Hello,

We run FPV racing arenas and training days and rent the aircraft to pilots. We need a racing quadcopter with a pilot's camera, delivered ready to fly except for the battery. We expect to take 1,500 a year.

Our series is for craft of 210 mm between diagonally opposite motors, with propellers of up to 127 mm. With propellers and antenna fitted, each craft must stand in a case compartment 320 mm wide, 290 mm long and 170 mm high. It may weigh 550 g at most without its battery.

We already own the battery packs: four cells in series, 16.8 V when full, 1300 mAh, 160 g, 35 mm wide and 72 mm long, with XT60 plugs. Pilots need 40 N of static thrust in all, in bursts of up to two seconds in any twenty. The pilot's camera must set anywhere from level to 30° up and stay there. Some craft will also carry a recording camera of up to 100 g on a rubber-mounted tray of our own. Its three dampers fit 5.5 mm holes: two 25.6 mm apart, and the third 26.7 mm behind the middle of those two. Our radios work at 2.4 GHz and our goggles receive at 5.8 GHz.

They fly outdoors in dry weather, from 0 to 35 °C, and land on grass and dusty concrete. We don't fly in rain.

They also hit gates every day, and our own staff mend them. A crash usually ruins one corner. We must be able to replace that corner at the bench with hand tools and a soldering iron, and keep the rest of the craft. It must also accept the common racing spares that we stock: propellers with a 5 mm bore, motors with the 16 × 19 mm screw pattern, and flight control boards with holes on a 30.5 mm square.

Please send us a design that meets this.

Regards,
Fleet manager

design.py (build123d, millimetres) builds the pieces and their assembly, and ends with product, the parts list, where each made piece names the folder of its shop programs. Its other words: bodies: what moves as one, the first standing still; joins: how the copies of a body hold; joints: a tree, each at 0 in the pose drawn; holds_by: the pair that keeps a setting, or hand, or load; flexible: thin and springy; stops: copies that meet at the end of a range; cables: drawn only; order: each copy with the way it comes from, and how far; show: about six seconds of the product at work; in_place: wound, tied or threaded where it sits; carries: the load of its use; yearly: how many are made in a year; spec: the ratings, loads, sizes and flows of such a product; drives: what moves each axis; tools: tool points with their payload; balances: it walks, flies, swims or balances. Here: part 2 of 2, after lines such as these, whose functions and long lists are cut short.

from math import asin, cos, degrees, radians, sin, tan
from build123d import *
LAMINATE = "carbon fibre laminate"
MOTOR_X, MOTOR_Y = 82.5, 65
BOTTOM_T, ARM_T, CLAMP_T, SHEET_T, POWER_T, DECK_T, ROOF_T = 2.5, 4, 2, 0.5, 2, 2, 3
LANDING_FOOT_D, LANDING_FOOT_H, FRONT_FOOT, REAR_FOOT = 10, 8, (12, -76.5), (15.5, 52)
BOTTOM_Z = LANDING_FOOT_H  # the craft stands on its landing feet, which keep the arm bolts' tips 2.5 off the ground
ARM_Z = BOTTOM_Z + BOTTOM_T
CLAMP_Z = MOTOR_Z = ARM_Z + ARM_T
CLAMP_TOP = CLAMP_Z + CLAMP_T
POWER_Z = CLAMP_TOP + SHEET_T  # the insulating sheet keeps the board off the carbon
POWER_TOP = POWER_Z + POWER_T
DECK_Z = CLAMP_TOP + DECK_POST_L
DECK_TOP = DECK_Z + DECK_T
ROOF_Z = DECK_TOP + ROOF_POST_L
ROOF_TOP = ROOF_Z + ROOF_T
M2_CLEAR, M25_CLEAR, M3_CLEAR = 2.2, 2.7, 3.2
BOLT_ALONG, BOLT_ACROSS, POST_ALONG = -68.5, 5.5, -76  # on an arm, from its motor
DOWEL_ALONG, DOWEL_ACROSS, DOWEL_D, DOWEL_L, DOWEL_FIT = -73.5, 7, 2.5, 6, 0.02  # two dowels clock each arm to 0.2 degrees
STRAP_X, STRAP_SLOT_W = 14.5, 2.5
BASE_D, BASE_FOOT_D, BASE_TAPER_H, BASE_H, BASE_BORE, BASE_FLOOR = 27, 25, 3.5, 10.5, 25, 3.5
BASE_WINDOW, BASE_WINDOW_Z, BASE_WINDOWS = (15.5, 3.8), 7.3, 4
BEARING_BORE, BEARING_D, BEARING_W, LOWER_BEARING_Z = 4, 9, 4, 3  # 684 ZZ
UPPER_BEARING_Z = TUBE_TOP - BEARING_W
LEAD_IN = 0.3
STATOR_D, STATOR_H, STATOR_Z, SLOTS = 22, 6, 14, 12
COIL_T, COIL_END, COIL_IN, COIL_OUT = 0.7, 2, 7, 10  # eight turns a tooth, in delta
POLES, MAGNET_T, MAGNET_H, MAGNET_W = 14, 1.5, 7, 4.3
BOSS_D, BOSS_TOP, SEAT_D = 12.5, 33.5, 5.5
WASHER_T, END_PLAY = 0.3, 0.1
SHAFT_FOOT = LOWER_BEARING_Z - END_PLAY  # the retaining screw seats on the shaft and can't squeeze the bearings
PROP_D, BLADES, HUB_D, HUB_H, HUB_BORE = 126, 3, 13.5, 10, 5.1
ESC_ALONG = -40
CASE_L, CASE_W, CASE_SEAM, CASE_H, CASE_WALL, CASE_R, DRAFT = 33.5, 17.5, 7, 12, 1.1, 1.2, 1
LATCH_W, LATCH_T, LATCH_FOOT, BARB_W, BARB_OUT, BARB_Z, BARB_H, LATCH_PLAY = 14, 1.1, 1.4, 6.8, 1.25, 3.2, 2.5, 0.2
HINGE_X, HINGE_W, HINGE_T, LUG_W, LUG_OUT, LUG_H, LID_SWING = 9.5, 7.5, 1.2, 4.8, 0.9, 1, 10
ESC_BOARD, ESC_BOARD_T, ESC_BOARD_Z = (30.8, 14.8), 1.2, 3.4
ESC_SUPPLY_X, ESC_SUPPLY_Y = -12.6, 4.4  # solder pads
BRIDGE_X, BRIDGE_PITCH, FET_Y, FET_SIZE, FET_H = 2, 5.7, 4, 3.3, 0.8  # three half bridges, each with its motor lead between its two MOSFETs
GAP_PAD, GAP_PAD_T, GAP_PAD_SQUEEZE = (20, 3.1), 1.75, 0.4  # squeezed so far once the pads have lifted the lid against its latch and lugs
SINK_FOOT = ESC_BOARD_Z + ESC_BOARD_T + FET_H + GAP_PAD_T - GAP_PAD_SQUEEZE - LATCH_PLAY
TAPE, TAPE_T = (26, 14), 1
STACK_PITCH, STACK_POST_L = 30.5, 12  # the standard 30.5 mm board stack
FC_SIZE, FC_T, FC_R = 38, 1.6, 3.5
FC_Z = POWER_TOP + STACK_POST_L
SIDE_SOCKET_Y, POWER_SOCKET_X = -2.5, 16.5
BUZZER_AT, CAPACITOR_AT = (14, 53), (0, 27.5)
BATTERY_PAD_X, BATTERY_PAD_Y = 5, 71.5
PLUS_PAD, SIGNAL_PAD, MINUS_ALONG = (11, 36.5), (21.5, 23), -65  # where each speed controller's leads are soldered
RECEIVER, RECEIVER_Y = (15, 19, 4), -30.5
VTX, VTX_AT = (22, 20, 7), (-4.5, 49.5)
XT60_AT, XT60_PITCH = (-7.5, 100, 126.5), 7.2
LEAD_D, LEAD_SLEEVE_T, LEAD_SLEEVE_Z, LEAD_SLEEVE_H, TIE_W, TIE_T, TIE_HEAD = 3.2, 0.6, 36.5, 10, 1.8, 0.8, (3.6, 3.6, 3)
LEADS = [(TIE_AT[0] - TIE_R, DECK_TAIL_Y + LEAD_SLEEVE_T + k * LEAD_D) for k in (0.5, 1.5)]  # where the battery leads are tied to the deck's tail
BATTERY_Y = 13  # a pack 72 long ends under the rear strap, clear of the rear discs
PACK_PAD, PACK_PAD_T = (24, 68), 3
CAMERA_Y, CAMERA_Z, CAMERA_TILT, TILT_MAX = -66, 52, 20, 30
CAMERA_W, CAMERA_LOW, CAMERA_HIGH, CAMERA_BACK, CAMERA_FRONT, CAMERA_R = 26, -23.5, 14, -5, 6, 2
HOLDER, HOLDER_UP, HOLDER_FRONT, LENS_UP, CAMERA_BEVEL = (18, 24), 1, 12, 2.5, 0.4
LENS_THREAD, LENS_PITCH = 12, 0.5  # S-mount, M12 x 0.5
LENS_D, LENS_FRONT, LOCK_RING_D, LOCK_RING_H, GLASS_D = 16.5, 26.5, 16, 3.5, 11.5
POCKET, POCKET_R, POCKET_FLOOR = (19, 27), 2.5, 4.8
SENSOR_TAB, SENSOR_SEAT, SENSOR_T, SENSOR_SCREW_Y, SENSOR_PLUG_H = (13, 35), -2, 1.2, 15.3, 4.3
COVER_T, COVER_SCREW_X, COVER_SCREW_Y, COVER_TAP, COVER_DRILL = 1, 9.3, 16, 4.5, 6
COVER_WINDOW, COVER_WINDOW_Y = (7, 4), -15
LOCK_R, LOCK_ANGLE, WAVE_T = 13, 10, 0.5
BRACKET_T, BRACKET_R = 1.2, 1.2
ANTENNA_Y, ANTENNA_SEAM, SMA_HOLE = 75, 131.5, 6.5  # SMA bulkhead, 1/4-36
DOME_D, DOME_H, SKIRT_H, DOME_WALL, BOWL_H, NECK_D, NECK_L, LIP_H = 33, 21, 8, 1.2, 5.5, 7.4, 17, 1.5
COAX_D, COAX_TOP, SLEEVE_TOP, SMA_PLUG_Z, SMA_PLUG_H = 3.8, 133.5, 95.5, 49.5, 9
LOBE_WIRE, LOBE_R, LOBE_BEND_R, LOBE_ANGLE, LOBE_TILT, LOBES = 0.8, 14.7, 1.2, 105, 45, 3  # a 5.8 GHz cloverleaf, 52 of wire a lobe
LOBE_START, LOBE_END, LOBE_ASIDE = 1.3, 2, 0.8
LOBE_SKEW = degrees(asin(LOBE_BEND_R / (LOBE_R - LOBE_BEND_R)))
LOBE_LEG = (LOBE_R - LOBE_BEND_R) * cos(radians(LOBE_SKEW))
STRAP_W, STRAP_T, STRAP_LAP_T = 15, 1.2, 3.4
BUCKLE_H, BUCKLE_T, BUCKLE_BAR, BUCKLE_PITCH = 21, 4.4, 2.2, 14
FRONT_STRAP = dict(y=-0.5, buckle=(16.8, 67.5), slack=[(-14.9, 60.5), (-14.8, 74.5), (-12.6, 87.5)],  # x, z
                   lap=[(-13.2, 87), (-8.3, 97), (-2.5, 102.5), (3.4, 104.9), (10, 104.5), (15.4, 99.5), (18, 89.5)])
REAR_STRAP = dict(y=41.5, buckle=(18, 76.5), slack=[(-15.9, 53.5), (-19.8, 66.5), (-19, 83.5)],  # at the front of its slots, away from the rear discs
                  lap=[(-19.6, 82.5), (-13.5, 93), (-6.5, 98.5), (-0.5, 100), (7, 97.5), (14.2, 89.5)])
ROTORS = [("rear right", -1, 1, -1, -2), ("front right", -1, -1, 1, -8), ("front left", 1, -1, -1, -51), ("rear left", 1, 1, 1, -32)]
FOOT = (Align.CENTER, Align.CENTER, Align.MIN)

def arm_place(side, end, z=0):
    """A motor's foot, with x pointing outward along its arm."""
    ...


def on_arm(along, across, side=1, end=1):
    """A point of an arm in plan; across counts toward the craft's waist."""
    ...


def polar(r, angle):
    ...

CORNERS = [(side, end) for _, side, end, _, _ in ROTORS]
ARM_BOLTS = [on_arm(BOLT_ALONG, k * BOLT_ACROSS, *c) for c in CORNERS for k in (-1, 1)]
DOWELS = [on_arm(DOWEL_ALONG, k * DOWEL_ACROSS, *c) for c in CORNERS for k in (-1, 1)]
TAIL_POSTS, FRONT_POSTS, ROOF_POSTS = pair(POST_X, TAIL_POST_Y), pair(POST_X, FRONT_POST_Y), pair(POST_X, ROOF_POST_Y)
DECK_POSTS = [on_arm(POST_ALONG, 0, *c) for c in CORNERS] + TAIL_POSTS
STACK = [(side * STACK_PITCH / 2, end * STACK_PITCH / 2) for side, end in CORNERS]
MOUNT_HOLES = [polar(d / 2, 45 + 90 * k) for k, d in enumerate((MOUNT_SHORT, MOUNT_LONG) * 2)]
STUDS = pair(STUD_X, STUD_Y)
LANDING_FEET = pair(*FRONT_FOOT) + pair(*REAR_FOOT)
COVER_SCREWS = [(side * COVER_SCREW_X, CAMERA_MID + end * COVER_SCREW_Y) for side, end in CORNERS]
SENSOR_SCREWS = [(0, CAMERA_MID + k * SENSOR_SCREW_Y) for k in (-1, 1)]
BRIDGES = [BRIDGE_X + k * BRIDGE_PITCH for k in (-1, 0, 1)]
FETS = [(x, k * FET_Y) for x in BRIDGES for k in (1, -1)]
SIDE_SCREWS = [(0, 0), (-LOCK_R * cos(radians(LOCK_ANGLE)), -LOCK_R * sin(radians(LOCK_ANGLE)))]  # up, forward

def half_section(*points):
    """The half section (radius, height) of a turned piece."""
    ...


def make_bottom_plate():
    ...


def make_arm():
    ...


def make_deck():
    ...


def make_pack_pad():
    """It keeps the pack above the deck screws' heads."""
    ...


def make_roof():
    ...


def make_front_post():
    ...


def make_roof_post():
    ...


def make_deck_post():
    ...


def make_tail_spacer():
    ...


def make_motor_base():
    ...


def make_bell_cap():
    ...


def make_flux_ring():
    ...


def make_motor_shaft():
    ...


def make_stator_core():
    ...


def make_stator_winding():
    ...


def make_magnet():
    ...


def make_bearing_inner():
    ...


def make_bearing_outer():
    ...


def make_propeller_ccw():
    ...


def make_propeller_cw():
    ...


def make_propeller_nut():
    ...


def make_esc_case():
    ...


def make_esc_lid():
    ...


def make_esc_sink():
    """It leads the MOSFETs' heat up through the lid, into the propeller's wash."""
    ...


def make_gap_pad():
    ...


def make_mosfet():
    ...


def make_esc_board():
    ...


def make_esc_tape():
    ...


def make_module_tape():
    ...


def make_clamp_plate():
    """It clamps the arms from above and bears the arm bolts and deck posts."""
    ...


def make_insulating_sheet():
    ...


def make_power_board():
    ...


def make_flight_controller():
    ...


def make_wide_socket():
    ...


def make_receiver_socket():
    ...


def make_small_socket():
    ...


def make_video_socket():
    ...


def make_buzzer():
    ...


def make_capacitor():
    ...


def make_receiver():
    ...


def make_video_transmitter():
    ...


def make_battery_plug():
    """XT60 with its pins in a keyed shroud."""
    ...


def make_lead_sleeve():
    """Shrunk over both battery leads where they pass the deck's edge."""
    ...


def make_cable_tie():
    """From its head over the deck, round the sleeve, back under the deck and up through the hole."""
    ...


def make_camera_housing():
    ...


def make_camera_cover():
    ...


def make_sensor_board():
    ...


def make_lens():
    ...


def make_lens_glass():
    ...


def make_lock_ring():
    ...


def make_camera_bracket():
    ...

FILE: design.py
# ================================================================ antenna (the cap's heights count from its seam)
def make_antenna_dome():
    r, w = DOME_D / 2, DOME_WALL
    with BuildPart() as dome:
        with BuildSketch(Plane.XZ):
            with BuildLine():
                Polyline((r - w - 1, SKIRT_H + 1), (r - w - 0.1, SKIRT_H - 0.5), (r - w, LEAD_IN), (r - w + LEAD_IN, 0), (r, 0), (r - 0.1, SKIRT_H), (r - 1.1, SKIRT_H + 1.7))
                RadiusArc((r - 1.1, SKIRT_H + 1.7), (9, DOME_H - 1.7), -22)
                TangentArc((0, DOME_H), (9, DOME_H - 1.7), tangent=(1, 0))
                Line((0, DOME_H), (0, DOME_H - w))
                TangentArc((0, DOME_H - w), (8.4, DOME_H - 1.6 - w), tangent=(1, 0))
                RadiusArc((r - w - 1, SKIRT_H + 1), (8.4, DOME_H - 1.6 - w), -21)
            make_face()
        revolve(axis=Axis.Z)
    return dome.part


def make_antenna_bowl():
    r, w, bore = DOME_D / 2, DOME_WALL, COAX_D / 2 + 0.05
    with BuildPart() as bowl:
        with BuildSketch(Plane.XZ) as section:
            with BuildLine():
                Polyline((r - 0.1, -1), (r, 0), (r - w - 0.15, 0), (r - w - 0.2, LIP_H), (r - w - 1.1, LIP_H), (r - w - 1.2, 0))  # a lip locates the dome
                RadiusArc((r - w - 1.2, 0), (10, w + 0.4 - BOWL_H), 8)
                Polyline((10, w + 0.4 - BOWL_H), (bore + 0.15, w - BOWL_H), (bore, -NECK_L), (NECK_D / 2 - 1, -NECK_L), (NECK_D / 2 - 0.2, 1.3 - NECK_L),
                         (NECK_D / 2, -BOWL_H), (10.3, 0.4 - BOWL_H))
                RadiusArc((r - 0.1, -1), (10.3, 0.4 - BOWL_H), 9)
            make_face()
            for corner, radius in (((NECK_D / 2, -BOWL_H), 1), ((r - w, 0), LEAD_IN)):
                fillet(section.vertices().sort_by_distance(corner)[0], radius)
        revolve(axis=Axis.Z)
    return bowl.part


def make_antenna_lobe():
    """One wavelength of wire: out from the shield, round the rim and back to the centre pin."""
    with BuildPart() as lobe:
        with BuildLine() as path:
            out = Line((LOBE_START, 0), (LOBE_LEG, 0))
            first = JernArc(out @ 1, out % 1, LOBE_BEND_R, 90 + LOBE_SKEW)
            rim = JernArc(first @ 1, first % 1, LOBE_R, LOBE_ANGLE - 2 * LOBE_SKEW)
            second = JernArc(rim @ 1, rim % 1, LOBE_BEND_R, 90 + LOBE_SKEW)
            Line(second @ 1, polar(LOBE_END, LOBE_ANGLE))
        with BuildSketch(Plane.YZ.offset(LOBE_START)):
            Circle(LOBE_WIRE / 2)
        sweep(path=path.line)
    return lobe.part


def make_antenna_stem():
    with BuildPart() as stem:
        revolve(half_section((0, SMA_PLUG_Z + SMA_PLUG_H), (COAX_D / 2, SMA_PLUG_Z + SMA_PLUG_H), (COAX_D / 2, COAX_TOP), (0.45, COAX_TOP),
                             (0.45, COAX_TOP + 2.5), (0, COAX_TOP + 2.5)), Axis.Z)
    return stem.part


def make_antenna_sleeve():
    foot = SMA_PLUG_Z + SMA_PLUG_H
    with BuildPart() as sleeve:
        revolve(half_section((COAX_D / 2, foot), (3.6, foot), (3.6, foot + 11), (2.5, foot + 21), (2.4, SLEEVE_TOP), (COAX_D / 2, SLEEVE_TOP)), Axis.Z)
    return sleeve.part


def make_antenna_plug():
    with BuildPart() as plug:
        with BuildSketch():
            RegularPolygon(4, 6, major_radius=False)
        extrude(amount=SMA_PLUG_H - 2)
        Cylinder(3.7, SMA_PLUG_H, align=FOOT)
        Cylinder(6.35 / 2, 4.5, align=FOOT, mode=Mode.SUBTRACT)
    return plug.part


def make_sma_socket():
    """A right-angle bulkhead socket; z = 0 is its shoulder."""
    with BuildPart() as socket:
        Cylinder(6.35 / 2, SMA_PLUG_Z + 4.5 - DECK_Z, align=FOOT)
        with BuildSketch():
            RegularPolygon(4, 6, major_radius=False)
        extrude(amount=-1.5)
        Box(6, 6, 6.5, align=(Align.CENTER, Align.CENTER, Align.MAX))
    return socket.part


def make_sma_sleeve():
    with BuildPart() as sleeve:
        with BuildSketch(Plane.YZ.offset(3)):
            with Locations((0, -3.8)):
                Circle(1.8)
        extrude(amount=16.5)
    return sleeve.part


def make_sma_washer():
    return washer(6.4, 10, 1.5)


def make_sma_nut():
    return nut(6.35, 8, 2)


# ================================================================ straps
def band(path, thickness):
    with BuildSketch() as sketch:
        with BuildLine():
            add(path)
            offset(amount=thickness / 2)
        make_face()
    return sketch.sketch


def strap(y, buckle, slack, lap):
    """From the buckle's lower bar through both slots of the deck, over the top, round the upper bar and back on itself."""
    bars = [(buckle[0], buckle[1] + k * BUCKLE_PITCH / 2) for k in (-1, 1)]
    under = DECK_Z - STRAP_T / 2
    with BuildLine() as single:
        Spline(bars[0], (STRAP_X, DECK_TOP), tangents=((0, -1), (0, -1)))
        FilletPolyline((STRAP_X, DECK_TOP), (STRAP_X, under), (-STRAP_X, under), (-STRAP_X, DECK_TOP), radius=1)
        Spline((-STRAP_X, DECK_TOP), *slack, tangents=((0, 1), Vector(lap[1]) - Vector(lap[0])))
    with BuildLine() as double:
        Spline(*lap, bars[1])
    with BuildPart() as part:
        with BuildSketch(Plane.XZ):
            add(band(single.wire(), STRAP_T))
            add(band(double.wire(), STRAP_LAP_T))
            with Locations(*bars):
                Circle(BUCKLE_BAR / 2 + STRAP_T + 0.3)
                Circle(BUCKLE_BAR / 2, mode=Mode.SUBTRACT)
        extrude(amount=STRAP_W / 2, both=True)
    return part.part


def make_front_strap():
    return strap(**FRONT_STRAP)


def make_rear_strap():
    return strap(**REAR_STRAP)


def make_buckle():
    with BuildPart() as buckle:
        with BuildSketch(Plane.XZ):
            Ellipse(BUCKLE_T / 2, BUCKLE_H / 2)
        extrude(amount=STRAP_W / 2 + 2.5, both=True)
        Box(BUCKLE_H, STRAP_W + 0.6, BUCKLE_H + 1, mode=Mode.SUBTRACT)
        with BuildSketch(Plane.XZ):
            with GridLocations(0, BUCKLE_PITCH, 1, 2):
                Circle(BUCKLE_BAR / 2)
        extrude(amount=STRAP_W / 2 + 1, both=True)
    return buckle.part


# ================================================================ standard parts
def screw(d, length, head_d, head_h, key=0):
    """A button head with a hexagon socket, or a pan head with a cross recess."""
    rim = 0.15 * head_h if key else 0.45 * head_h
    with BuildPart() as part:
        with BuildSketch(Plane.XZ):
            with BuildLine():
                Polyline((0.23 * head_d, head_h), (0, head_h), (0, -length), (0.38 * d, -length), (d / 2, 0.12 * d - length), (d / 2, 0), (head_d / 2, 0), (head_d / 2, rim))
                RadiusArc((0.23 * head_d, head_h), (head_d / 2, rim), 0.55 * head_d)
            make_face()
        revolve(axis=Axis.Z)
        with BuildSketch(Plane.XY.offset(head_h)):
            if key:
                RegularPolygon(key / 2, 6, major_radius=False)
            else:
                Rectangle(d, d / 4)
                Rectangle(d / 4, d)
        extrude(amount=-0.6 * head_h, mode=Mode.SUBTRACT)
    return part.part


def nut(d, flats, height, collar=0):
    with BuildPart() as part:
        with BuildSketch():
            RegularPolygon(flats / 2, 6, major_radius=False)
        extrude(amount=height)
        if collar:
            with Locations((0, 0, height)):
                Cone(0.475 * flats, 0.4 * flats, collar, align=FOOT)
        Hole(d / 2)
    return part.part


def washer(bore, d, thickness):
    with BuildPart() as part:
        Cylinder(d / 2, thickness, align=FOOT)
        Hole(bore / 2)
    return part.part


def make_stack_post():
    with BuildPart() as part:
        with BuildSketch():
            RegularPolygon(2.75, 6, major_radius=False)
        extrude(amount=STACK_POST_L)
        Hole(1.5)
    return part.part


def make_dowel():
    with BuildPart() as part:
        Cylinder(DOWEL_D / 2, DOWEL_L, align=FOOT)
        chamfer(part.edges().filter_by(GeomType.CIRCLE), DOWEL_D / 10)
    return part.part


def make_landing_foot():
    with BuildPart() as part:
        Cylinder(LANDING_FOOT_D / 2, LANDING_FOOT_H, align=FOOT)
        fillet(part.edges().filter_by(GeomType.CIRCLE).sort_by(Axis.Z)[0], 1)
    return part.part


# ================================================================ places
DOWN = Rot(180, 0, 0)
ARMS = [arm_place(*c, MOTOR_Z) for c in CORNERS]
BELLS = [Pos(side * MOTOR_X, end * MOTOR_Y, MOTOR_Z) * Rot(0, 0, angle) for _, side, end, _, angle in ROTORS]
ESCS = [p * Pos(ESC_ALONG, 0, TAPE_T) for p in ARMS]
CASES = [p * Rot(0, 0, 0 if side == end else 180) for p, (side, end) in zip(ESCS, CORNERS)]  # the latch faces away from the waist
CAMERA = Pos(0, CAMERA_Y, CAMERA_Z) * Rot(90 - CAMERA_TILT, 0, 0)
CHEEK_SEATS = [CAMERA * Pos(k * (CAMERA_W / 2 + BRACKET_T), *p) * Rot(0, 90 * k, 0) for p in SIDE_SCREWS for k in (-1, 1)]
ANTENNA = Pos(0, ANTENNA_Y, 0)
FC_TOP, FC_EDGE = FC_Z + FC_T, FC_SIZE / 2 - 0.5
WIDE_SOCKETS = [Pos(POWER_SOCKET_X, SIDE_SOCKET_Y, POWER_TOP), Pos(FC_EDGE, SIDE_SOCKET_Y, FC_Z) * DOWN]
RECEIVER_SOCKET = Pos(FC_EDGE, SIDE_SOCKET_Y, FC_TOP)
CAMERA_SOCKET, VIDEO_SOCKET = [Pos(0, k * FC_EDGE, FC_TOP) * Rot(0, 0, 90 * k) for k in (-1, 1)]
WIRE_COLOURS = {"black": "#161618", "red": "#d8261e", "yellow": "#f0c419", "blue": "#2a4fc4", "white": "#eeeeea", "brown": "#7a4a22", "orange": "#ee7f22",
                "grey": "#8c8c90", "copper": "#e0a078"}


def at(points, z):
    return [Pos(x, y, z) for x, y in points]


def spot(place, *point):
    return [round(v, 2) for v in (place * Pos(*point)).position]


def cable(d, colour, *points):
    """A cable through points (x, y, z) on the frame, or (body, point) on another body."""
    stations = [p if isinstance(p[0], str) else ("frame", p) for p in points]
    places = [Vector(*p) for _, p in stations]
    ways = [(places[min(k + 1, len(places) - 1)] - p).normalized() + (p - places[max(k - 1, 0)]).normalized() if 0 < k < len(places) - 1
            else places[1] - p if k == 0 else p - places[-2] for k, p in enumerate(places)]
    return {"d": d, "finish": f"{WIRE_COLOURS[colour]} plastic", "through": [[body, list(p), [round(v, 3) for v in way.normalized()]] for (body, p), way in zip(stations, ways)]}


def arm_cables(arm, esc, side, end):
    """Three motor leads, two supply leads and the throttle signal of one arm."""
    top = ESC_BOARD_Z + ESC_BOARD_T
    phases = [cable(1.6, "black", spot(arm, -COIL_IN - 1.3, 1.7 * k, STATOR_Z - COIL_END - 0.5), spot(arm, -BASE_BORE / 2 + 0.5, 1.7 * k, BASE_WINDOW_Z + 0.2),
                    spot(arm, -BASE_D / 2 - 3.5, 1.7 * k, BASE_WINDOW_Z), spot(esc, CASE_L / 2, 2 * k, top + 2.4),
                    spot(esc, x + 5, 1.3 * k, top + rise), spot(esc, x, 0, top + 0.8)) for x, k, rise in zip(BRIDGES, (-1, 1, 0), (4.3, 3.6, 1.8))]
    plus = cable(2.2, "red", spot(esc, ESC_SUPPLY_X, ESC_SUPPLY_Y, top + 1), spot(esc, -CASE_L / 2, 3.6, top + 1.4),
                 (*on_arm(BOLT_ALONG + 1, -4.5, side, end), POWER_TOP + 4.6), (side * PLUS_PAD[0], end * PLUS_PAD[1], POWER_TOP + 0.8))
    minus = cable(2.2, "black", spot(esc, ESC_SUPPLY_X, -ESC_SUPPLY_Y, top + 1), spot(esc, -CASE_L / 2, -3.6, top + 1.4),
                  (*on_arm(MINUS_ALONG, 0, side, end), POWER_TOP + 0.8))
    signal = cable(1, "black", spot(esc, ESC_SUPPLY_X, 0, top + 0.4), spot(esc, -CASE_L / 2, 0, top + 3.2), (*on_arm(BOLT_ALONG + 4, 5, side, end), POWER_TOP + 6),
                   (side * SIGNAL_PAD[0], end * SIGNAL_PAD[1], POWER_TOP + 0.4))
    sleeve = cable(4.4, "black", spot(arm, -BASE_D / 2 - 0.3, 0, BASE_WINDOW_Z), spot(arm, -BASE_D / 2 - 4.5, 0, BASE_WINDOW_Z))  # shrunk over the three leads
    return [*phases, sleeve, plus, minus, signal]


def upright(x):
    """A battery lead's end, where it stands in its pad."""
    return [(x, BATTERY_PAD_Y, POWER_TOP + rise) for rise in (0, 2.5)]


def tied(lead):
    """A battery lead's straight run through its sleeve."""
    return [(*lead, LEAD_SLEEVE_Z + rise) for rise in (-3, 0, LEAD_SLEEVE_H, LEAD_SLEEVE_H + 3)]


def copies(name, *numbers):
    return [f"{name}-{n}" for n in numbers]


def put(names, way=None, travel=20):
    names = [names] if isinstance(names, str) else names
    return {"put": names, "from": list(way), "travel": travel} if way else {"put": names}


if __name__ == "__main__":
    bottom_plate, arm, deck, roof = make_bottom_plate(), make_arm(), make_deck(), make_roof()
    front_post, roof_post, deck_post, tail_spacer = make_front_post(), make_roof_post(), make_deck_post(), make_tail_spacer()
    motor_base, bell_cap, flux_ring, motor_shaft = make_motor_base(), make_bell_cap(), make_flux_ring(), make_motor_shaft()
    stator_core, stator_winding, magnet = make_stator_core(), make_stator_winding(), make_magnet()
    bearing_inner, bearing_outer = make_bearing_inner(), make_bearing_outer()
    propeller_cw, propeller_ccw, propeller_nut = make_propeller_cw(), make_propeller_ccw(), make_propeller_nut()
    esc_case, esc_lid, esc_board, esc_tape, module_tape = make_esc_case(), make_esc_lid(), make_esc_board(), make_esc_tape(), make_module_tape()
    esc_sink, gap_pad, mosfet = make_esc_sink(), make_gap_pad(), make_mosfet()
    wide_socket, dowel, stack_post, lobe, buckle = make_wide_socket(), make_dowel(), make_stack_post(), make_antenna_lobe(), make_buckle()
    m3x25, m3x14, m3x8, m25x5 = screw(3, 25, 5.7, 1.65, 2), screw(3, 14, 5.7, 1.65, 2), screw(3, 8, 5.7, 1.65, 2), screw(2.5, 5, 4.7, 1.4, 1.5)
    m2x10, m2x5, m2x4 = screw(2, 10, 4, 1.6), screw(2, 5, 4, 1.6), screw(2, 4, 4, 1.6)
    m3_locknut, m2_locknut, m2_nut, m2_washer = nut(3, 5.5, 2.4, 1.6), nut(2, 4, 1.6, 0.6), nut(2, 4, 1.6), washer(2.2, 5, WASHER_T)
    wave_washer = washer(M25_CLEAR, 6, WAVE_T)
    landing_foot = make_landing_foot()
    bearing_places = [Pos(0, 0, z) for z in (LOWER_BEARING_Z, UPPER_BEARING_Z)]
    assembly = Compound(children=[
        Pos(0, 0, BOTTOM_Z) * bottom_plate,  # Bottom plate-1
        *[p * landing_foot for p in at(LANDING_FEET, BOTTOM_Z - LANDING_FOOT_H)],  # Landing foot
        *[p * dowel for p in at(DOWELS, BOTTOM_Z)],  # Arm dowel
        *[p * Pos(0, 0, -ARM_T) * arm for p in ARMS],  # Arm
        *[p * tail_spacer for p in at(TAIL_POSTS, ARM_Z)],  # Tail spacer
        Pos(0, 0, CLAMP_Z) * make_clamp_plate(),  # Clamp plate-1
        Pos(0, 0, CLAMP_TOP) * make_insulating_sheet(),  # Insulating sheet-1
        Pos(0, 0, POWER_Z) * make_power_board(),  # Power board-1
        *[p * m3x14 for p in at(ARM_BOLTS, CLAMP_TOP)],  # Arm bolt
        *[p * DOWN * m3_locknut for p in at(ARM_BOLTS, BOTTOM_Z)],  # Arm nut
        *[p * deck_post for p in at(DECK_POSTS, CLAMP_TOP)],  # Deck post
        *[p * DOWN * m3x14 for p in at(DECK_POSTS, BOTTOM_Z)],  # Post bolt
        Pos(0, 0, DECK_Z) * deck,  # Deck-1
        Pos(0, 0, DECK_TOP) * make_pack_pad(),  # Pack pad-1
        *[p * m3x8 for p in at(DECK_POSTS, DECK_TOP)],  # Deck screw
        *[p * front_post for p in at(FRONT_POSTS, ARM_Z)],  # Front post
        *[p * roof_post for p in at(ROOF_POSTS, DECK_TOP)],  # Roof post
        *[p * DOWN * m3x8 for p in at(FRONT_POSTS, BOTTOM_Z) + at(ROOF_POSTS, DECK_Z)],  # Foot screw
        Pos(0, 0, ROOF_Z) * roof,  # Roof-1
        *[p * m3x8 for p in at(FRONT_POSTS + ROOF_POSTS, ROOF_TOP)],  # Roof screw
        *[p * motor_base for p in ARMS],  # Motor base
        *[p * q * DOWN * m3x8 for p in ARMS for q in at(MOUNT_HOLES, -ARM_T)],  # Motor screw
        *[p * stator_core for p in ARMS],  # Stator core
        *[p * stator_winding for p in ARMS],  # Stator winding
        *[p * q * bearing_outer for p in ARMS for q in bearing_places],  # Bearing outer ring
        *[p * q * bearing_inner for p in BELLS for q in bearing_places],  # Bearing inner ring
        *[p * motor_shaft for p in BELLS],  # Motor shaft
        *[p * bell_cap for p in BELLS],  # Bell cap
        *[p * flux_ring for p in BELLS],  # Flux ring
        *[p * Rot(0, 0, 360 / POLES * k) * magnet for p in BELLS for k in range(0, POLES, 2)],  # North magnet
        *[p * Rot(0, 0, 360 / POLES * k) * magnet for p in BELLS for k in range(1, POLES, 2)],  # South magnet
        *[p * Pos(0, 0, SHAFT_FOOT - WASHER_T) * m2_washer for p in BELLS],  # Shaft washer
        *[p * Pos(0, 0, SHAFT_FOOT - WASHER_T) * DOWN * m2x5 for p in BELLS],  # Shaft screw
        *[p * Pos(0, 0, BOSS_TOP) * propeller_cw for p in BELLS[0::2]],  # Propeller CW
        *[p * Pos(0, 0, BOSS_TOP) * propeller_ccw for p in BELLS[1::2]],  # Propeller CCW
        *[p * Pos(0, 0, BOSS_TOP + HUB_H) * propeller_nut for p in BELLS],  # Propeller nut
        *[p * Pos(0, 0, -TAPE_T) * esc_tape for p in ESCS],  # ESC tape
        *[p * esc_case for p in CASES],  # ESC case
        *[p * Pos(0, 0, ESC_BOARD_Z) * esc_board for p in ESCS],  # ESC board
        *[p * q * mosfet for p in ESCS for q in at(FETS, ESC_BOARD_Z + ESC_BOARD_T)],  # MOSFET
        *[p * esc_lid for p in CASES],  # ESC lid
        *[p * esc_sink for p in CASES],  # ESC heat sink
        *[p * Pos(0, k * FET_Y, SINK_FOOT - GAP_PAD_T) * gap_pad for p in CASES for k in (-1, 1)],  # Gap pad
        *[p * stack_post for p in at(STACK, POWER_TOP)],  # Stack post
        *[p * DOWN * m3x25 for p in at(STACK, CLAMP_Z)],  # Stack screw
        Pos(0, 0, FC_Z) * make_flight_controller(),  # Flight controller-1
        *[p * m3_locknut for p in at(STACK, FC_TOP)],  # Stack nut
        *[p * wide_socket for p in WIDE_SOCKETS],  # Wide socket
        RECEIVER_SOCKET * make_receiver_socket(),  # Receiver socket-1
        CAMERA_SOCKET * make_small_socket(),  # Small socket-1
        VIDEO_SOCKET * make_video_socket(),  # Video socket-1
        Pos(*BUZZER_AT, POWER_TOP) * make_buzzer(),  # Buzzer-1
        Pos(*CAPACITOR_AT, POWER_TOP) * make_capacitor(),  # Capacitor-1
        *[p * module_tape for p in at([(0, RECEIVER_Y), VTX_AT], POWER_TOP)],  # Module tape
        Pos(0, RECEIVER_Y, POWER_TOP + TAPE_T) * make_receiver(),  # Receiver-1
        Pos(*VTX_AT, POWER_TOP + TAPE_T) * make_video_transmitter(),  # Video transmitter-1
        Pos(XT60_AT) * make_battery_plug(),  # Battery plug-1
        Pos() * make_lead_sleeve(),  # Lead sleeve-1
        Pos() * make_cable_tie(),  # Cable tie-1
        Pos() * make_camera_bracket(),  # Camera bracket-1
        *[p * DOWN * m2x10 for p in at(STUDS, ROOF_Z - BRACKET_T)],  # Bracket screw
        *[p * m2_nut for p in at(STUDS, ROOF_TOP)],  # Bracket nut
        *[p * m2_locknut for p in at(STUDS, ROOF_TOP + 1.6)],  # Bracket locknut
        CAMERA * make_camera_housing(),  # Camera housing-1
        CAMERA * Pos(0, 0, SENSOR_SEAT - SENSOR_T) * make_sensor_board(),  # Sensor board-1
        *[CAMERA * p * DOWN * m2x4 for p in at(SENSOR_SCREWS, SENSOR_SEAT - SENSOR_T)],  # Sensor screw
        CAMERA * Pos(0, 0, CAMERA_BACK - COVER_T) * make_camera_cover(),  # Camera cover-1
        *[CAMERA * p * DOWN * m2x4 for p in at(COVER_SCREWS, CAMERA_BACK - COVER_T)],  # Cover screw
        CAMERA * Pos(0, LENS_UP, 0) * make_lens(),  # Lens-1
        CAMERA * Pos(0, LENS_UP, 0) * make_lens_glass(),  # Lens glass-1
        CAMERA * Pos(0, LENS_UP, HOLDER_FRONT) * make_lock_ring(),  # Lock ring-1
        *[p * wave_washer for p in CHEEK_SEATS],  # Tilt washer
        *[p * Pos(0, 0, WAVE_T) * m25x5 for p in CHEEK_SEATS],  # Tilt screw
        ANTENNA * Pos(0, 0, DECK_Z) * make_sma_socket(),  # SMA socket-1
        ANTENNA * Pos(0, 0, DECK_Z) * make_sma_sleeve(),  # SMA sleeve-1
        ANTENNA * Pos(0, 0, DECK_TOP) * make_sma_washer(),  # SMA washer-1
        ANTENNA * Pos(0, 0, DECK_TOP + 1.5) * make_sma_nut(),  # SMA nut-1
        ANTENNA * Pos(0, 0, SMA_PLUG_Z) * make_antenna_plug(),  # Antenna plug-1
        ANTENNA * make_antenna_sleeve(),  # Antenna sleeve-1
        ANTENNA * make_antenna_stem(),  # Antenna stem-1
        ANTENNA * Pos(0, 0, ANTENNA_SEAM) * make_antenna_bowl(),  # Antenna bowl-1
        *[ANTENNA * Pos(0, 0, COAX_TOP + LOBE_WIRE / 2) * Rot(0, 0, 360 / LOBES * k) * Pos(0, -LOBE_ASIDE, 0) * Rot(LOBE_TILT, 0, 0) * lobe
          for k in range(LOBES)],  # Antenna lobe
        ANTENNA * Pos(0, 0, ANTENNA_SEAM) * make_antenna_dome(),  # Antenna dome-1
        Pos(0, FRONT_STRAP["y"], 0) * make_front_strap(),  # Front strap-1
        Pos(0, REAR_STRAP["y"], 0) * make_rear_strap(),  # Rear strap-1
        *[Pos(s["buckle"][0], s["y"], s["buckle"][1]) * buckle for s in (FRONT_STRAP, REAR_STRAP)],  # Buckle
    ])

UP, BELOW = (0, 0, 1), (0, 0, -1)
FORWARD = [0, -cos(radians(CAMERA_TILT)), sin(radians(CAMERA_TILT))]
BACKWARD = [-v for v in FORWARD]
FOUR = (1, 2, 3, 4)
PROPELLERS = ["Propeller CW-1", "Propeller CCW-1", "Propeller CW-2", "Propeller CCW-2"]
CARBON = {"material": LAMINATE, "finish": "#2b2b2e plastic"}
RED_ALUMINIUM = {"material": "aluminium 6061-T6", "finish": "#d81e32 anodised aluminium"}
BLACK_ALUMINIUM = {"material": "aluminium 6061-T6", "finish": "#1c1c1e anodised aluminium"}
BLACK_ABS = {"material": "ABS", "finish": "#202022 plastic"}
BLACK_STEEL = {"finish": "blackened steel"}


def thread(male, d, pitch, start, end, y=0):
    return {"male": male, "d": d, "pitch": pitch, "from": [0, y, start], "to": [0, y, end]}


def magnets(n):
    return [name for pole in ("North", "South") for name in copies(f"{pole} magnet", *range(POLES // 2 * (n - 1) + 1, POLES // 2 * n + 1))]


def mosfets(n):
    return copies("MOSFET", *range(len(FETS) * (n - 1) + 1, len(FETS) * n + 1))

def motor_steps(n):
    """North and south magnets take turns in the cap's notches. Once their glue has set, the bell is balanced to 0.02 g mm with putty under its cap."""
    lower, upper = ([f"Bearing outer ring-{k}", f"Bearing inner ring-{k}"] for k in (2 * n - 1, 2 * n))
    return [
        {"group": f"bell {n}", "steps": [put(f"Bell cap-{n}"), put(f"Motor shaft-{n}", BELOW, 36), put(f"Flux ring-{n}", BELOW, 22), put(magnets(n), BELOW, 20)]},
        {"group": f"motor {n}", "steps": [put(f"Motor base-{n}"), put(lower, BELOW, 10), put(upper, UP, 10), put([f"Stator core-{n}", f"Stator winding-{n}"], UP, 15),
                                          put(f"@bell {n}", UP, 25), put(f"Shaft washer-{n}", BELOW, 6), put(f"Shaft screw-{n}", BELOW, 10)]},
        put(f"@motor {n}", UP, 20), put(copies("Motor screw", *range(4 * n - 3, 4 * n + 1)), BELOW, 12)]


def esc_steps(n):
    """The leads are soldered before the lid is hooked in and swung shut."""
    case = CASES[n - 1]
    heading = Location((0, 0, 0), case.orientation)
    swing = {"at": spot(case, 0, -CASE_W / 2 - 2 * LATCH_PLAY, CASE_SEAM + LUG_H), "axis": spot(heading, 1, 0, 0), "angle": LID_SWING}
    return [{"group": f"controller {n}", "steps": [put(f"ESC board-{n}"), put(mosfets(n), UP, 5)]},
            {"group": f"lid {n}", "steps": [put(f"ESC lid-{n}"), put(f"ESC heat sink-{n}", BELOW, 10), put(copies("Gap pad", 2 * n - 1, 2 * n), BELOW, 10)]},
            put(f"ESC tape-{n}", UP, 15), put(f"ESC case-{n}", UP, 15), put(f"@controller {n}", UP, 15),
            {"put": [f"@lid {n}"], "turn": swing, "path": [spot(heading, 0, *polar(LUG_OUT, LID_SWING)), [0, 0, 12]]}]


product = {
    "name": "FPV racing quadcopter, 210 mm",
    "yearly": 1500,
    "pieces": {
        "Bottom plate": {"folder": "bottom_plate", **CARBON},
        "Arm": {"folder": "arm", **CARBON},
        "Clamp plate": {"folder": "clamp_plate", **CARBON},
        "Deck": {"folder": "deck", **CARBON},
        "Pack pad": {"folder": "pack_pad", "material": "TPE", "finish": "black rubber"},  # solid polyurethane, 40 Shore A, die-cut
        "Roof": {"folder": "roof", **CARBON},
        "Front post": {"folder": "front_post", **RED_ALUMINIUM},
        "Roof post": {"folder": "roof_post", **RED_ALUMINIUM},
        "Deck post": {"folder": "deck_post", **RED_ALUMINIUM},
        "Tail spacer": {"folder": "tail_spacer", **RED_ALUMINIUM},
        "Motor base": {"folder": "motor_base", **BLACK_ALUMINIUM},
        "Bell cap": {"folder": "bell_cap", **BLACK_ALUMINIUM},
        "Flux ring": {"folder": "flux_ring", "material": "mild steel S235", **BLACK_STEEL},
        "Motor shaft": {"folder": "motor_shaft", "material": "stainless steel 420", "finish": "stainless steel"},
        "Propeller CW": {"folder": "propeller_cw", "material": "PC", "finish": "#fa3c50 plastic"},
        "Propeller CCW": {"folder": "propeller_ccw", "material": "PC", "finish": "#fa3c50 plastic"},
        "ESC case": {"folder": "esc_case", **BLACK_ABS, "material": "PC-ABS"},
        "ESC lid": {"folder": "esc_lid", **BLACK_ABS, "material": "PC-ABS"},
        "ESC board": {"folder": "esc_board", "material": "FR4", "finish": "#18181a plastic"},
        "ESC heat sink": {"folder": "esc_sink", **BLACK_ALUMINIUM, "material": "aluminium 6063-T6"},
        "Gap pad": {"folder": "gap_pad", "material": "silicone", "finish": "grey rubber"},  # ceramic-filled, 5 W/m K
        "ESC tape": {"folder": "esc_tape", "material": "foam", "finish": "black foam"},
        "Module tape": {"folder": "module_tape", "material": "foam", "finish": "black foam"},
        "Insulating sheet": {"folder": "insulating_sheet", "material": "FR4", "finish": "#d8cf9a plastic"},
        "Power board": {"folder": "power_board", "material": "FR4", "finish": "#18181a plastic"},
        "Flight controller": {"folder": "flight_controller", "material": "FR4", "finish": "#18181a plastic"},
        "Camera housing": {"folder": "camera_housing", **BLACK_ALUMINIUM, "threads": [thread(False, LENS_THREAD, LENS_PITCH, POCKET_FLOOR, HOLDER_FRONT, LENS_UP)]},
        "Camera cover": {"folder": "camera_cover", **BLACK_ABS},
        "Camera bracket": {"folder": "camera_bracket", **BLACK_ALUMINIUM, "material": "aluminium 5052-H32"},
        "Antenna dome": {"folder": "antenna_dome", **BLACK_ABS},
        "Antenna bowl": {"folder": "antenna_bowl", **BLACK_ABS},
        "Antenna lobe": {"folder": "antenna_lobe", "material": "copper", "finish": "copper"},
        "Stator core": {"bought": "wound stator 2206, 12 slots, 2300 rpm/V, 20 A", "material": "electrical steel M270-35A", "finish": "#39503c paint", "grams": 7},
        "Stator winding": {"bought": "wound stator 2206, 12 slots, 2300 rpm/V, 20 A", "material": "copper", "finish": "copper", "grams": 4.5},
        "North magnet": {"bought": "arc magnet N48SH 7 x 4.3 x 1.5, north pole inside", "finish": "nickel", "grams": 0.34},
        "South magnet": {"bought": "arc magnet N48SH 7 x 4.3 x 1.5, south pole inside", "finish": "nickel", "grams": 0.34},
        "MOSFET": {"bought": "MOSFET CSD17581Q3A, 30 V 60 A, 3.2 milliohm", "finish": "black plastic", "grams": 0.03},
        "Bearing outer ring": {"bought": "BEARING 684"},
        "Bearing inner ring": {"bought": "BEARING 684"},
        "Shaft washer": {"bought": "ISO7089 M2"},
        "Shaft screw": {"bought": "ISO7045 M2x5"},
        "Propeller nut": {"bought": "flanged nylon-insert lock nut M5, aluminium", **RED_ALUMINIUM, "grams": 1, "threads": [thread(False, 5, 0.8, 0, 7.6)]},
        "Arm dowel": {"bought": "ISO2338 2.5x6"},
        "Landing foot": {"bought": "self-adhesive polyurethane foot 10 x 8", "material": "TPE", "finish": "black rubber", "grams": 0.8},
        "Arm bolt": {"bought": "ISO7380 M3x14", **BLACK_STEEL},
        "Post bolt": {"bought": "ISO7380 M3x14", **BLACK_STEEL},
        "Arm nut": {"bought": "ISO10511 M3", **BLACK_STEEL},
        "Deck screw": {"bought": "ISO7380 M3x8", **BLACK_STEEL},
        "Foot screw": {"bought": "ISO7380 M3x8", **BLACK_STEEL},
        "Roof screw": {"bought": "ISO7380 M3x8", **BLACK_STEEL},
        "Motor screw": {"bought": "ISO7380 M3x8", **BLACK_STEEL},
        "Stack post": {"bought": "nylon hexagon standoff M3 x 12, tapped through", "material": "PA6", "finish": "black plastic", "grams": 0.26,
                       "threads": [thread(False, 3, 0.5, 0, STACK_POST_L)]},
        "Stack screw": {"bought": "ISO7380 M3x25"},
        "Stack nut": {"bought": "ISO10511 M3"},
        "Wide socket": {"bought": "JST GH socket with plug, 10 poles", "material": "PA6", "finish": "#f2eee2 plastic", "grams": 0.5},
        "Small socket": {"bought": "JST SH socket with plug, 3 poles", "material": "PA6", "finish": "#f2eee2 plastic", "grams": 0.1},
        "Receiver socket": {"bought": "JST GH socket with plug, 8 poles", "material": "PA6", "finish": "#f2eee2 plastic", "grams": 0.4},
        "Video socket": {"bought": "JST SH socket with plug, 4 poles", "material": "PA6", "finish": "#f2eee2 plastic", "grams": 0.1},
        "Buzzer": {"bought": "buzzer 12 x 9.5, 5 V 30 mA", "finish": "black plastic", "grams": 1.6},
        "Capacitor": {"bought": "low-ESR capacitor 470 uF 25 V, 10 x 12.5", "finish": "black plastic", "grams": 1.6},
        "Receiver": {"bought": "radio receiver 2.4 GHz SBUS, 5 V 0.1 A, sleeved", "finish": "black plastic", "grams": 2.5},
        "Video transmitter": {"bought": "video transmitter 5.8 GHz 200 mW, 12 V 0.2 A, sleeved", "finish": "black plastic", "grams": 6},
        "Battery plug": {"bought": "XT60 plug 60 A", "material": "PA6", "finish": "#f5c518 plastic", "grams": 3.3},
        "Lead sleeve": {"bought": "heat-shrink sleeve 8 x 10", "material": "TPE", "finish": "black rubber", "grams": 0.1},
        "Cable tie": {"bought": "cable tie 1.8 x 71, 80 N", "material": "PA6", "finish": "black plastic", "grams": 0.1, "flexible": True},
        "Bracket screw": {"bought": "ISO7045 M2x10", **BLACK_STEEL},
        "Bracket nut": {"bought": "ISO4032 M2", **BLACK_STEEL},
        "Bracket locknut": {"bought": "ISO10511 M2", **BLACK_STEEL},
        "Cover screw": {"bought": "ISO7045 M2x4", **BLACK_STEEL},
        "Sensor screw": {"bought": "ISO7045 M2x4"},
        "Tilt washer": {"bought": "DIN137 M2.5", **BLACK_STEEL},
        "Tilt screw": {"bought": "ISO7380 M2.5x5", **BLACK_STEEL},
        "Sensor board": {"bought": "CCD camera module 700 lines, 12 V 70 mA", "material": "FR4", "finish": "green plastic", "grams": 2.5},
        "Lens": {"bought": "camera lens 2.8 mm, M12 x 0.5", "finish": "black plastic", "grams": 3,
                 "threads": [thread(True, LENS_THREAD, LENS_PITCH, CAMERA_FRONT, HOLDER_FRONT + LOCK_RING_H + 1.5)]},
        "Lens glass": {"bought": "camera lens 2.8 mm, M12 x 0.5", "material": "glass", "finish": "#16261c plastic", "grams": 0.6},
        "Lock ring": {"bought": "lock ring M12 x 0.5", "finish": "black plastic", "grams": 0.4, "threads": [thread(False, LENS_THREAD, LENS_PITCH, 0, LOCK_RING_H)]},
        "SMA socket": {"bought": "SMA bulkhead socket, right angle, on RG178 lead", "material": "brass C360", "finish": "gold", "grams": 3,
                       "threads": [thread(True, 6.35, 0.706, 0, SMA_PLUG_Z + 4.5 - DECK_Z)]},
        "SMA sleeve": {"bought": "SMA bulkhead socket, right angle, on RG178 lead", "finish": "black plastic", "grams": 0.2},
        "SMA washer": {"bought": "insulating washer 6.4 x 10 x 1.5", "material": "PA6", "finish": "black plastic", "grams": 0.1},
        "SMA nut": {"bought": "SMA panel nut 1/4-36", "material": "brass C360", "finish": "gold", "grams": 0.4, "threads": [thread(False, 6.35, 0.706, 0, 2)]},
        "Antenna plug": {"bought": "RG402 coaxial stem with SMA plug", "material": "brass C360", "finish": "gold", "grams": 2.5, "threads": [thread(False, 6.35, 0.706, 0, 4.5)]},
        "Antenna sleeve": {"bought": "RG402 coaxial stem with SMA plug", "finish": "black plastic", "grams": 0.6},
        "Antenna stem": {"bought": "RG402 coaxial stem with SMA plug", "material": "copper", "finish": "#e0182d plastic", "grams": 3},
        "Front strap": {"bought": "hook-and-loop strap 15 mm with buckle", "material": "fabric", "finish": "#262628 fabric", "grams": 3},
        "Rear strap": {"bought": "hook-and-loop strap 15 mm with buckle", "material": "fabric", "finish": "#262628 fabric", "grams": 3},
        "Buckle": {"bought": "hook-and-loop strap 15 mm with buckle", "material": "acetal (POM)", "finish": "black plastic", "grams": 0.7},
    },
    "bodies": {
        "frame": [],
        **{f"{name} rotor": [PROPELLERS[n - 1], *magnets(n), *copies("Bearing inner ring", 2 * n - 1, 2 * n),
                             *[f"{piece}-{n}" for piece in ("Motor shaft", "Bell cap", "Flux ring", "Shaft washer", "Shaft screw", "Propeller nut")]]
           for n, (name, *_) in enumerate(ROTORS, 1)},
        "camera": ["Camera housing-1", "Sensor board-1", "Camera cover-1", "Lens-1", "Lens glass-1", "Lock ring-1", *copies("Cover screw", *FOUR),
                   *copies("Sensor screw", 1, 2), *copies("Tilt washer", *FOUR), *copies("Tilt screw", *FOUR)],
    },
    "joins": [
        *[[name, "Bottom plate-1", "press"] for name in copies("Arm dowel", *range(1, 9))],
        *[[f"Motor shaft-{n}", f"Bell cap-{n}", "press"] for n in FOUR],
        *[[f"Bell cap-{n}", f"Flux ring-{n}", "press"] for n in FOUR],
        *[[m, f"Flux ring-{n}", "glue"] for n in FOUR for m in magnets(n)],
        *[[f"Stator core-{n}", f"Motor base-{n}", "glue"] for n in FOUR],
        *[[f"Bearing outer ring-{2 * n - k}", f"Motor base-{n}", "press"] for n in FOUR for k in (0, 1)],
        *[[f"Shaft screw-{n}", f"Motor shaft-{n}", "glue"] for n in FOUR],  # removable thread lock, as on the screws of motors and posts
        *[[f"ESC lid-{n}", f"ESC case-{n}", "snap"] for n in FOUR],
        *[[f"ESC heat sink-{n}", f"ESC lid-{n}", "glue"] for n in FOUR],
        *[[f"Gap pad-{2 * n - k}", f"ESC heat sink-{n}", "glue"] for n in FOUR for k in (0, 1)],
        *[[m, f"ESC board-{n}", "solder"] for n in FOUR for m in mosfets(n)],
        *[[f"ESC tape-{n}", f"{piece}-{n}", "glue"] for n in FOUR for piece in ("Arm", "ESC case")],
        *[[f"Module tape-{n}", piece, "glue"] for n, module in ((1, "Receiver-1"), (2, "Video transmitter-1")) for piece in (module, "Power board-1")],
        *[[piece, "Power board-1", "solder"] for piece in ("Buzzer-1", "Capacitor-1", "Wide socket-1")],
        *[[piece, "Flight controller-1", "solder"] for piece in ("Wide socket-2", "Receiver socket-1", "Small socket-1", "Video socket-1")],
        ["Cable tie-1", "Deck-1", "tie"], ["Cable tie-1", "Lead sleeve-1", "tie"],
        ["Pack pad-1", "Deck-1", "glue"],
        *[[name, "Bottom plate-1", "glue"] for name in copies("Landing foot", *FOUR)],
        *[[piece, "Antenna stem-1", "solder"] for piece in copies("Antenna lobe", 1, 2, 3)],
        ["Antenna bowl-1", "Antenna stem-1", "glue"], ["Antenna dome-1", "Antenna bowl-1", "glue"],
        ["Lens glass-1", "Lens-1", "glue"],  # it is held in its barrel as sold
        ["Front strap-1", "Deck-1", "tie"], ["Rear strap-1", "Deck-1", "tie"],  # threaded through the slots and closed by hook and loop
    ],
    "joints": [
        *[{"name": name, "type": "hinge", "on": "frame", "moves": f"{name} rotor", "at": [side * MOTOR_X, end * MOTOR_Y, MOTOR_Z + STATOR_Z], "axis": [0, 0, sense]}
          for name, side, end, sense, _ in ROTORS],
        {"name": "camera tilt", "type": "hinge", "on": "frame", "moves": "camera", "at": [0, CAMERA_Y, CAMERA_Z], "axis": [-1, 0, 0],
         "range": [-CAMERA_TILT, TILT_MAX - CAMERA_TILT], "holds_by": ["Tilt washer-4", "Camera bracket-1"]},
    ],
    "stops": [{"joint": "camera tilt", "at": angle, "between": ["Tilt screw-4", "Camera bracket-1"]} for angle in (-CAMERA_TILT, TILT_MAX - CAMERA_TILT)],
    # 2300 rpm/V gives 4.15 mN m an ampere: 20 A rated, 30 A for ten seconds. Hover takes 9,700 rpm; full throttle gives 10 N at 24,000 rpm.
    "drives": [{"joint": name, "by": [f"Stator core-{n}", f"Flux ring-{n}"], "rated": 0.08, "peak": 0.12, "speed": 150000, "brake": False}
               for n, (name, *_) in enumerate(ROTORS, 1)],
    "tools": [{"on": "Pack pad-1", "at": [0, BATTERY_Y, DECK_TOP + PACK_PAD_T], "payload_kg": 0.16}],  # the battery
    "balances": True,  # in flight, by its inertial sensor; on the ground it stands on its landing feet
    # Battery rail: 4 cells, 16.8 V at most, 6 A in a hover: XT60 plug, 14 AWG leads tied to the deck, the power board's shunt and planes.
    #   The flight controller reads the shunt and holds the sum of the motors to the plug's 60 A. It lets their full 120 A pass for two seconds
    #   in any twenty, counted against that limit; such a burst warms the leads by 33 K and the plug's contacts by 10 K.
    #   It has no fuse, because a blown one would drop the craft; the plug isolates it, and the buzzer warns before the cells run flat.
    #   Each motor: three 20 AWG leads from its own 20 A speed controller, fed by two 18 AWG leads; its throttle comes by the thin lead.
    #   A controller loses 3.7 W at 20 A and stands 45 K over the air, cooled by its sink and leads; ten seconds at 30 A add 13 K.
    #   There is no brake, encoder or stop button: the controllers sense the idle phase, and the radio's arming switch and failsafe cut the motors.
    # 5 V, 1 A, from the power board's first converter: flight controller (ten poles), receiver (eight poles) and buzzer.
    #   A diode on each side keeps it apart from the USB's 5 V.
    # 12 V, 0.5 A, from its second converter, through the flight controller: camera (front socket, three poles) and video transmitter (rear socket, four poles).
    # 3.3 V, 0.3 A, from the flight controller's regulator: processor, inertial sensor and display chip.
    "cables": [
        *[c for arm, esc, corner in zip(ARMS, ESCS, CORNERS) for c in arm_cables(arm, esc, *corner)],
        cable(LEAD_D, "red", *upright(-BATTERY_PAD_X), (-7, 79, 27), *tied(LEADS[0]), (-8, 86, 62.5), (-7, 89, 78.5), (-7.5, 93.5, 102.5),
              (XT60_AT[0], XT60_AT[1] - XT60_PITCH / 2, XT60_AT[2])),
        cable(LEAD_D, "black", *upright(BATTERY_PAD_X), (0, 81.2, 26.5), *tied(LEADS[1]), (-8.5, 89.5, 62.5), (-8, 93, 78.5), (-9.5, 98.5, 102.5),
              (XT60_AT[0], XT60_AT[1] + XT60_PITCH / 2, XT60_AT[2])),
        *[cable(0.9, colour, spot(WIDE_SOCKETS[1], 1.8, 1.25 * (4.5 - k), 2), (FC_EDGE + 4.4, SIDE_SOCKET_Y + 1.25 * (k - 4.5), POWER_TOP + 6),
                spot(WIDE_SOCKETS[0], 1.8, 1.25 * (k - 4.5), 2))
          for k, colour in enumerate(("white", "white", "white", "white", "red", "red", "yellow", "blue", "blue", "black"))],
        *[cable(0.8, colour, ("camera", spot(CAMERA, x, COVER_WINDOW_Y, CAMERA_BACK - 2.5)), ("camera", spot(CAMERA, x, COVER_WINDOW_Y - 6, CAMERA_BACK - 5.5)),
                (x - 4, -72.5, 26), (x + 1, -69, 20), (x + 3, -55, 21.5), (x, -35, FC_Z), spot(CAMERA_SOCKET, 1.8, x, 1.4))
          for x, colour in ((-1, "black"), (0, "red"), (1, "yellow"))],
        *[cable(0.8, colour, spot(VIDEO_SOCKET, 1.8, -x, 1.4), (x, 28, POWER_TOP + 15.5), (x - 2.5, 35, POWER_TOP + 11), (VTX_AT[0] + x, VTX_AT[1] - VTX[1] / 2, POWER_TOP + 5.5))
          for x, colour in ((1.5, "black"), (0.5, "red"), (-0.5, "yellow"))],
        *[cable(0.9, colour, spot(RECEIVER_SOCKET, 1.8, 1.25 * (k + 0.5), 2), (FC_EDGE + 5, SIDE_SOCKET_Y + 1.25 * k - 2, FC_Z + 1), (FC_EDGE + 3, -10.5, POWER_TOP + 6 + k),
                (11, -11, POWER_TOP + 6 + k), (4 + k, -16, POWER_TOP + 5), (3 + k, RECEIVER_Y + RECEIVER[1] / 2, POWER_TOP + 3.5))
          for k, colour in ((-1, "brown"), (0, "red"), (1, "orange"))],
        cable(1.1, "grey", (-5, RECEIVER_Y - RECEIVER[1] / 2, POWER_TOP + 3.5), (-8, -43.5, 22), (-15, -45, 26.5), (-17, -52, 27.5),
              (-17, -70, 27.5)),  # the receiver's aerial lies in the open side of the nose
        cable(1.8, "copper", (19.5, ANTENNA_Y, DECK_Z - 3.8), (25, 73, 34), (27, 70, 28.5), (24, 66, 25.8), (17, 62, 28), (10, 63, 26),
              (VTX_AT[0] + VTX[0] / 2 - 3, VTX_AT[1] + VTX[1] / 2, POWER_TOP + 6)),
    ],
    "order": [
        put("Bottom plate-1"), put(copies("Arm dowel", *range(1, 9)), UP, 10), put(copies("Landing foot", *FOUR), BELOW, 10), put(copies("Arm", *FOUR), UP), put(copies("Tail spacer", 1, 2), UP),
        {"group": "power board", "steps": [put("Power board-1"), put(["Buzzer-1", "Capacitor-1", "Wide socket-1"], UP),
                                           put(["Battery plug-1", "Lead sleeve-1"], UP),  # their leads are soldered and clipped while the board's underside is in view
                                           put("Insulating sheet-1", BELOW), put("Clamp plate-1", BELOW),
                                           put(copies("Stack post", *FOUR), UP), put(copies("Stack screw", *FOUR), BELOW, 27)]},
        put("@power board", UP), put(copies("Arm bolt", *range(1, 9)), UP), put(copies("Arm nut", *range(1, 9)), BELOW, 10),
        put(copies("Deck post", *range(1, 7)), UP), put(copies("Post bolt", *range(1, 7)), BELOW),
        *[step for n in FOUR for step in motor_steps(n)],
        *[step for n in FOUR for step in esc_steps(n)],
        put(copies("Module tape", 1, 2), UP, 30), put(["Receiver-1", "Video transmitter-1"], UP, 30),
        {"group": "flight controller", "steps": [put("Flight controller-1"), put(["Receiver socket-1", "Small socket-1", "Video socket-1"], UP, 10), put("Wide socket-2", BELOW, 10)]},
        put("@flight controller", UP), put(copies("Stack nut", *FOUR), UP, 12),
        {"group": "deck", "steps": [put("Deck-1"), put("Pack pad-1", UP, 10), put(copies("Roof post", 1, 2), UP), put(copies("Foot screw", 3, 4), BELOW, 12),
                                    put(["SMA socket-1", "SMA sleeve-1"], BELOW, 15), put("SMA washer-1", UP, 15), put("SMA nut-1", UP, 15)]},
        put("@deck", UP, 30), put(copies("Deck screw", *range(1, 7)), UP, 12), {"put": ["Cable tie-1"], "in_place": "tied"},
        put(copies("Buckle", 1, 2), UP, 30), {"put": ["Front strap-1"], "in_place": "threaded"}, {"put": ["Rear strap-1"], "in_place": "threaded"},  # the buckles come sewn on
        put(copies("Front post", 1, 2), UP), put(copies("Foot screw", 1, 2), BELOW, 12),
        {"group": "camera", "steps": [put("Camera housing-1"), put("Sensor board-1", BACKWARD, 10), put(copies("Sensor screw", 1, 2), BACKWARD, 10),
                                      put("Camera cover-1", BACKWARD, 10), put(copies("Cover screw", *FOUR), BACKWARD, 10), put("Lock ring-1", FORWARD, 10), put(["Lens-1", "Lens glass-1"], FORWARD, 15)]},
        {"group": "roof", "steps": [put("Roof-1"), put("Camera bracket-1", BELOW), put(copies("Bracket screw", 1, 2), BELOW, 45), put(copies("Bracket nut", 1, 2), UP, 10),
                                    put(copies("Bracket locknut", 1, 2), UP, 10), put("@camera", BELOW, 45),
                                    *[put(copies(piece, *numbers), (k, 0, 0), 10) for piece in ("Tilt washer", "Tilt screw") for k, numbers in ((-1, (1, 3)), (1, (2, 4)))]]},
        put("@roof", UP, 55), put(copies("Roof screw", *FOUR), UP, 12),
        {"group": "antenna", "steps": [put(["Antenna stem-1", "Antenna sleeve-1", "Antenna plug-1"]), put("Antenna bowl-1", UP, 25),
                                       *[{"put": [f"Antenna lobe-{k + 1}"], "path": [[*polar(2, 90 + 360 / LOBES * k), 1], [0, 0, 15]]} for k in range(LOBES)],
                                       put("Antenna dome-1", UP, 15)]},
        put("@antenna", UP, 15), put(PROPELLERS, UP, 25), put(copies("Propeller nut", *FOUR), UP, 15),
    ],
    "show": [
        {"move": {"camera tilt": -CAMERA_TILT}, "seconds": 0.8},
        {"move": {"camera tilt": TILT_MAX - CAMERA_TILT}, "seconds": 1},
        {"move": {name: 360 for name, *_ in ROTORS}, "seconds": 1.2},
        {"move": {name: 3240 for name, *_ in ROTORS}, "seconds": 3, "steady": True},
    ],
    "carries": [{"on": ["Deck-1"], "newtons": 10}],  # the battery at full thrust, 6 g
    "spec": {
        "grams": 502,
        "volts": 16.8,
        "loads": [{"on": f"Propeller nut-{n}", "newtons": 10, "way": [0, 0, 1]} for n in FOUR],  # full thrust
    },
}
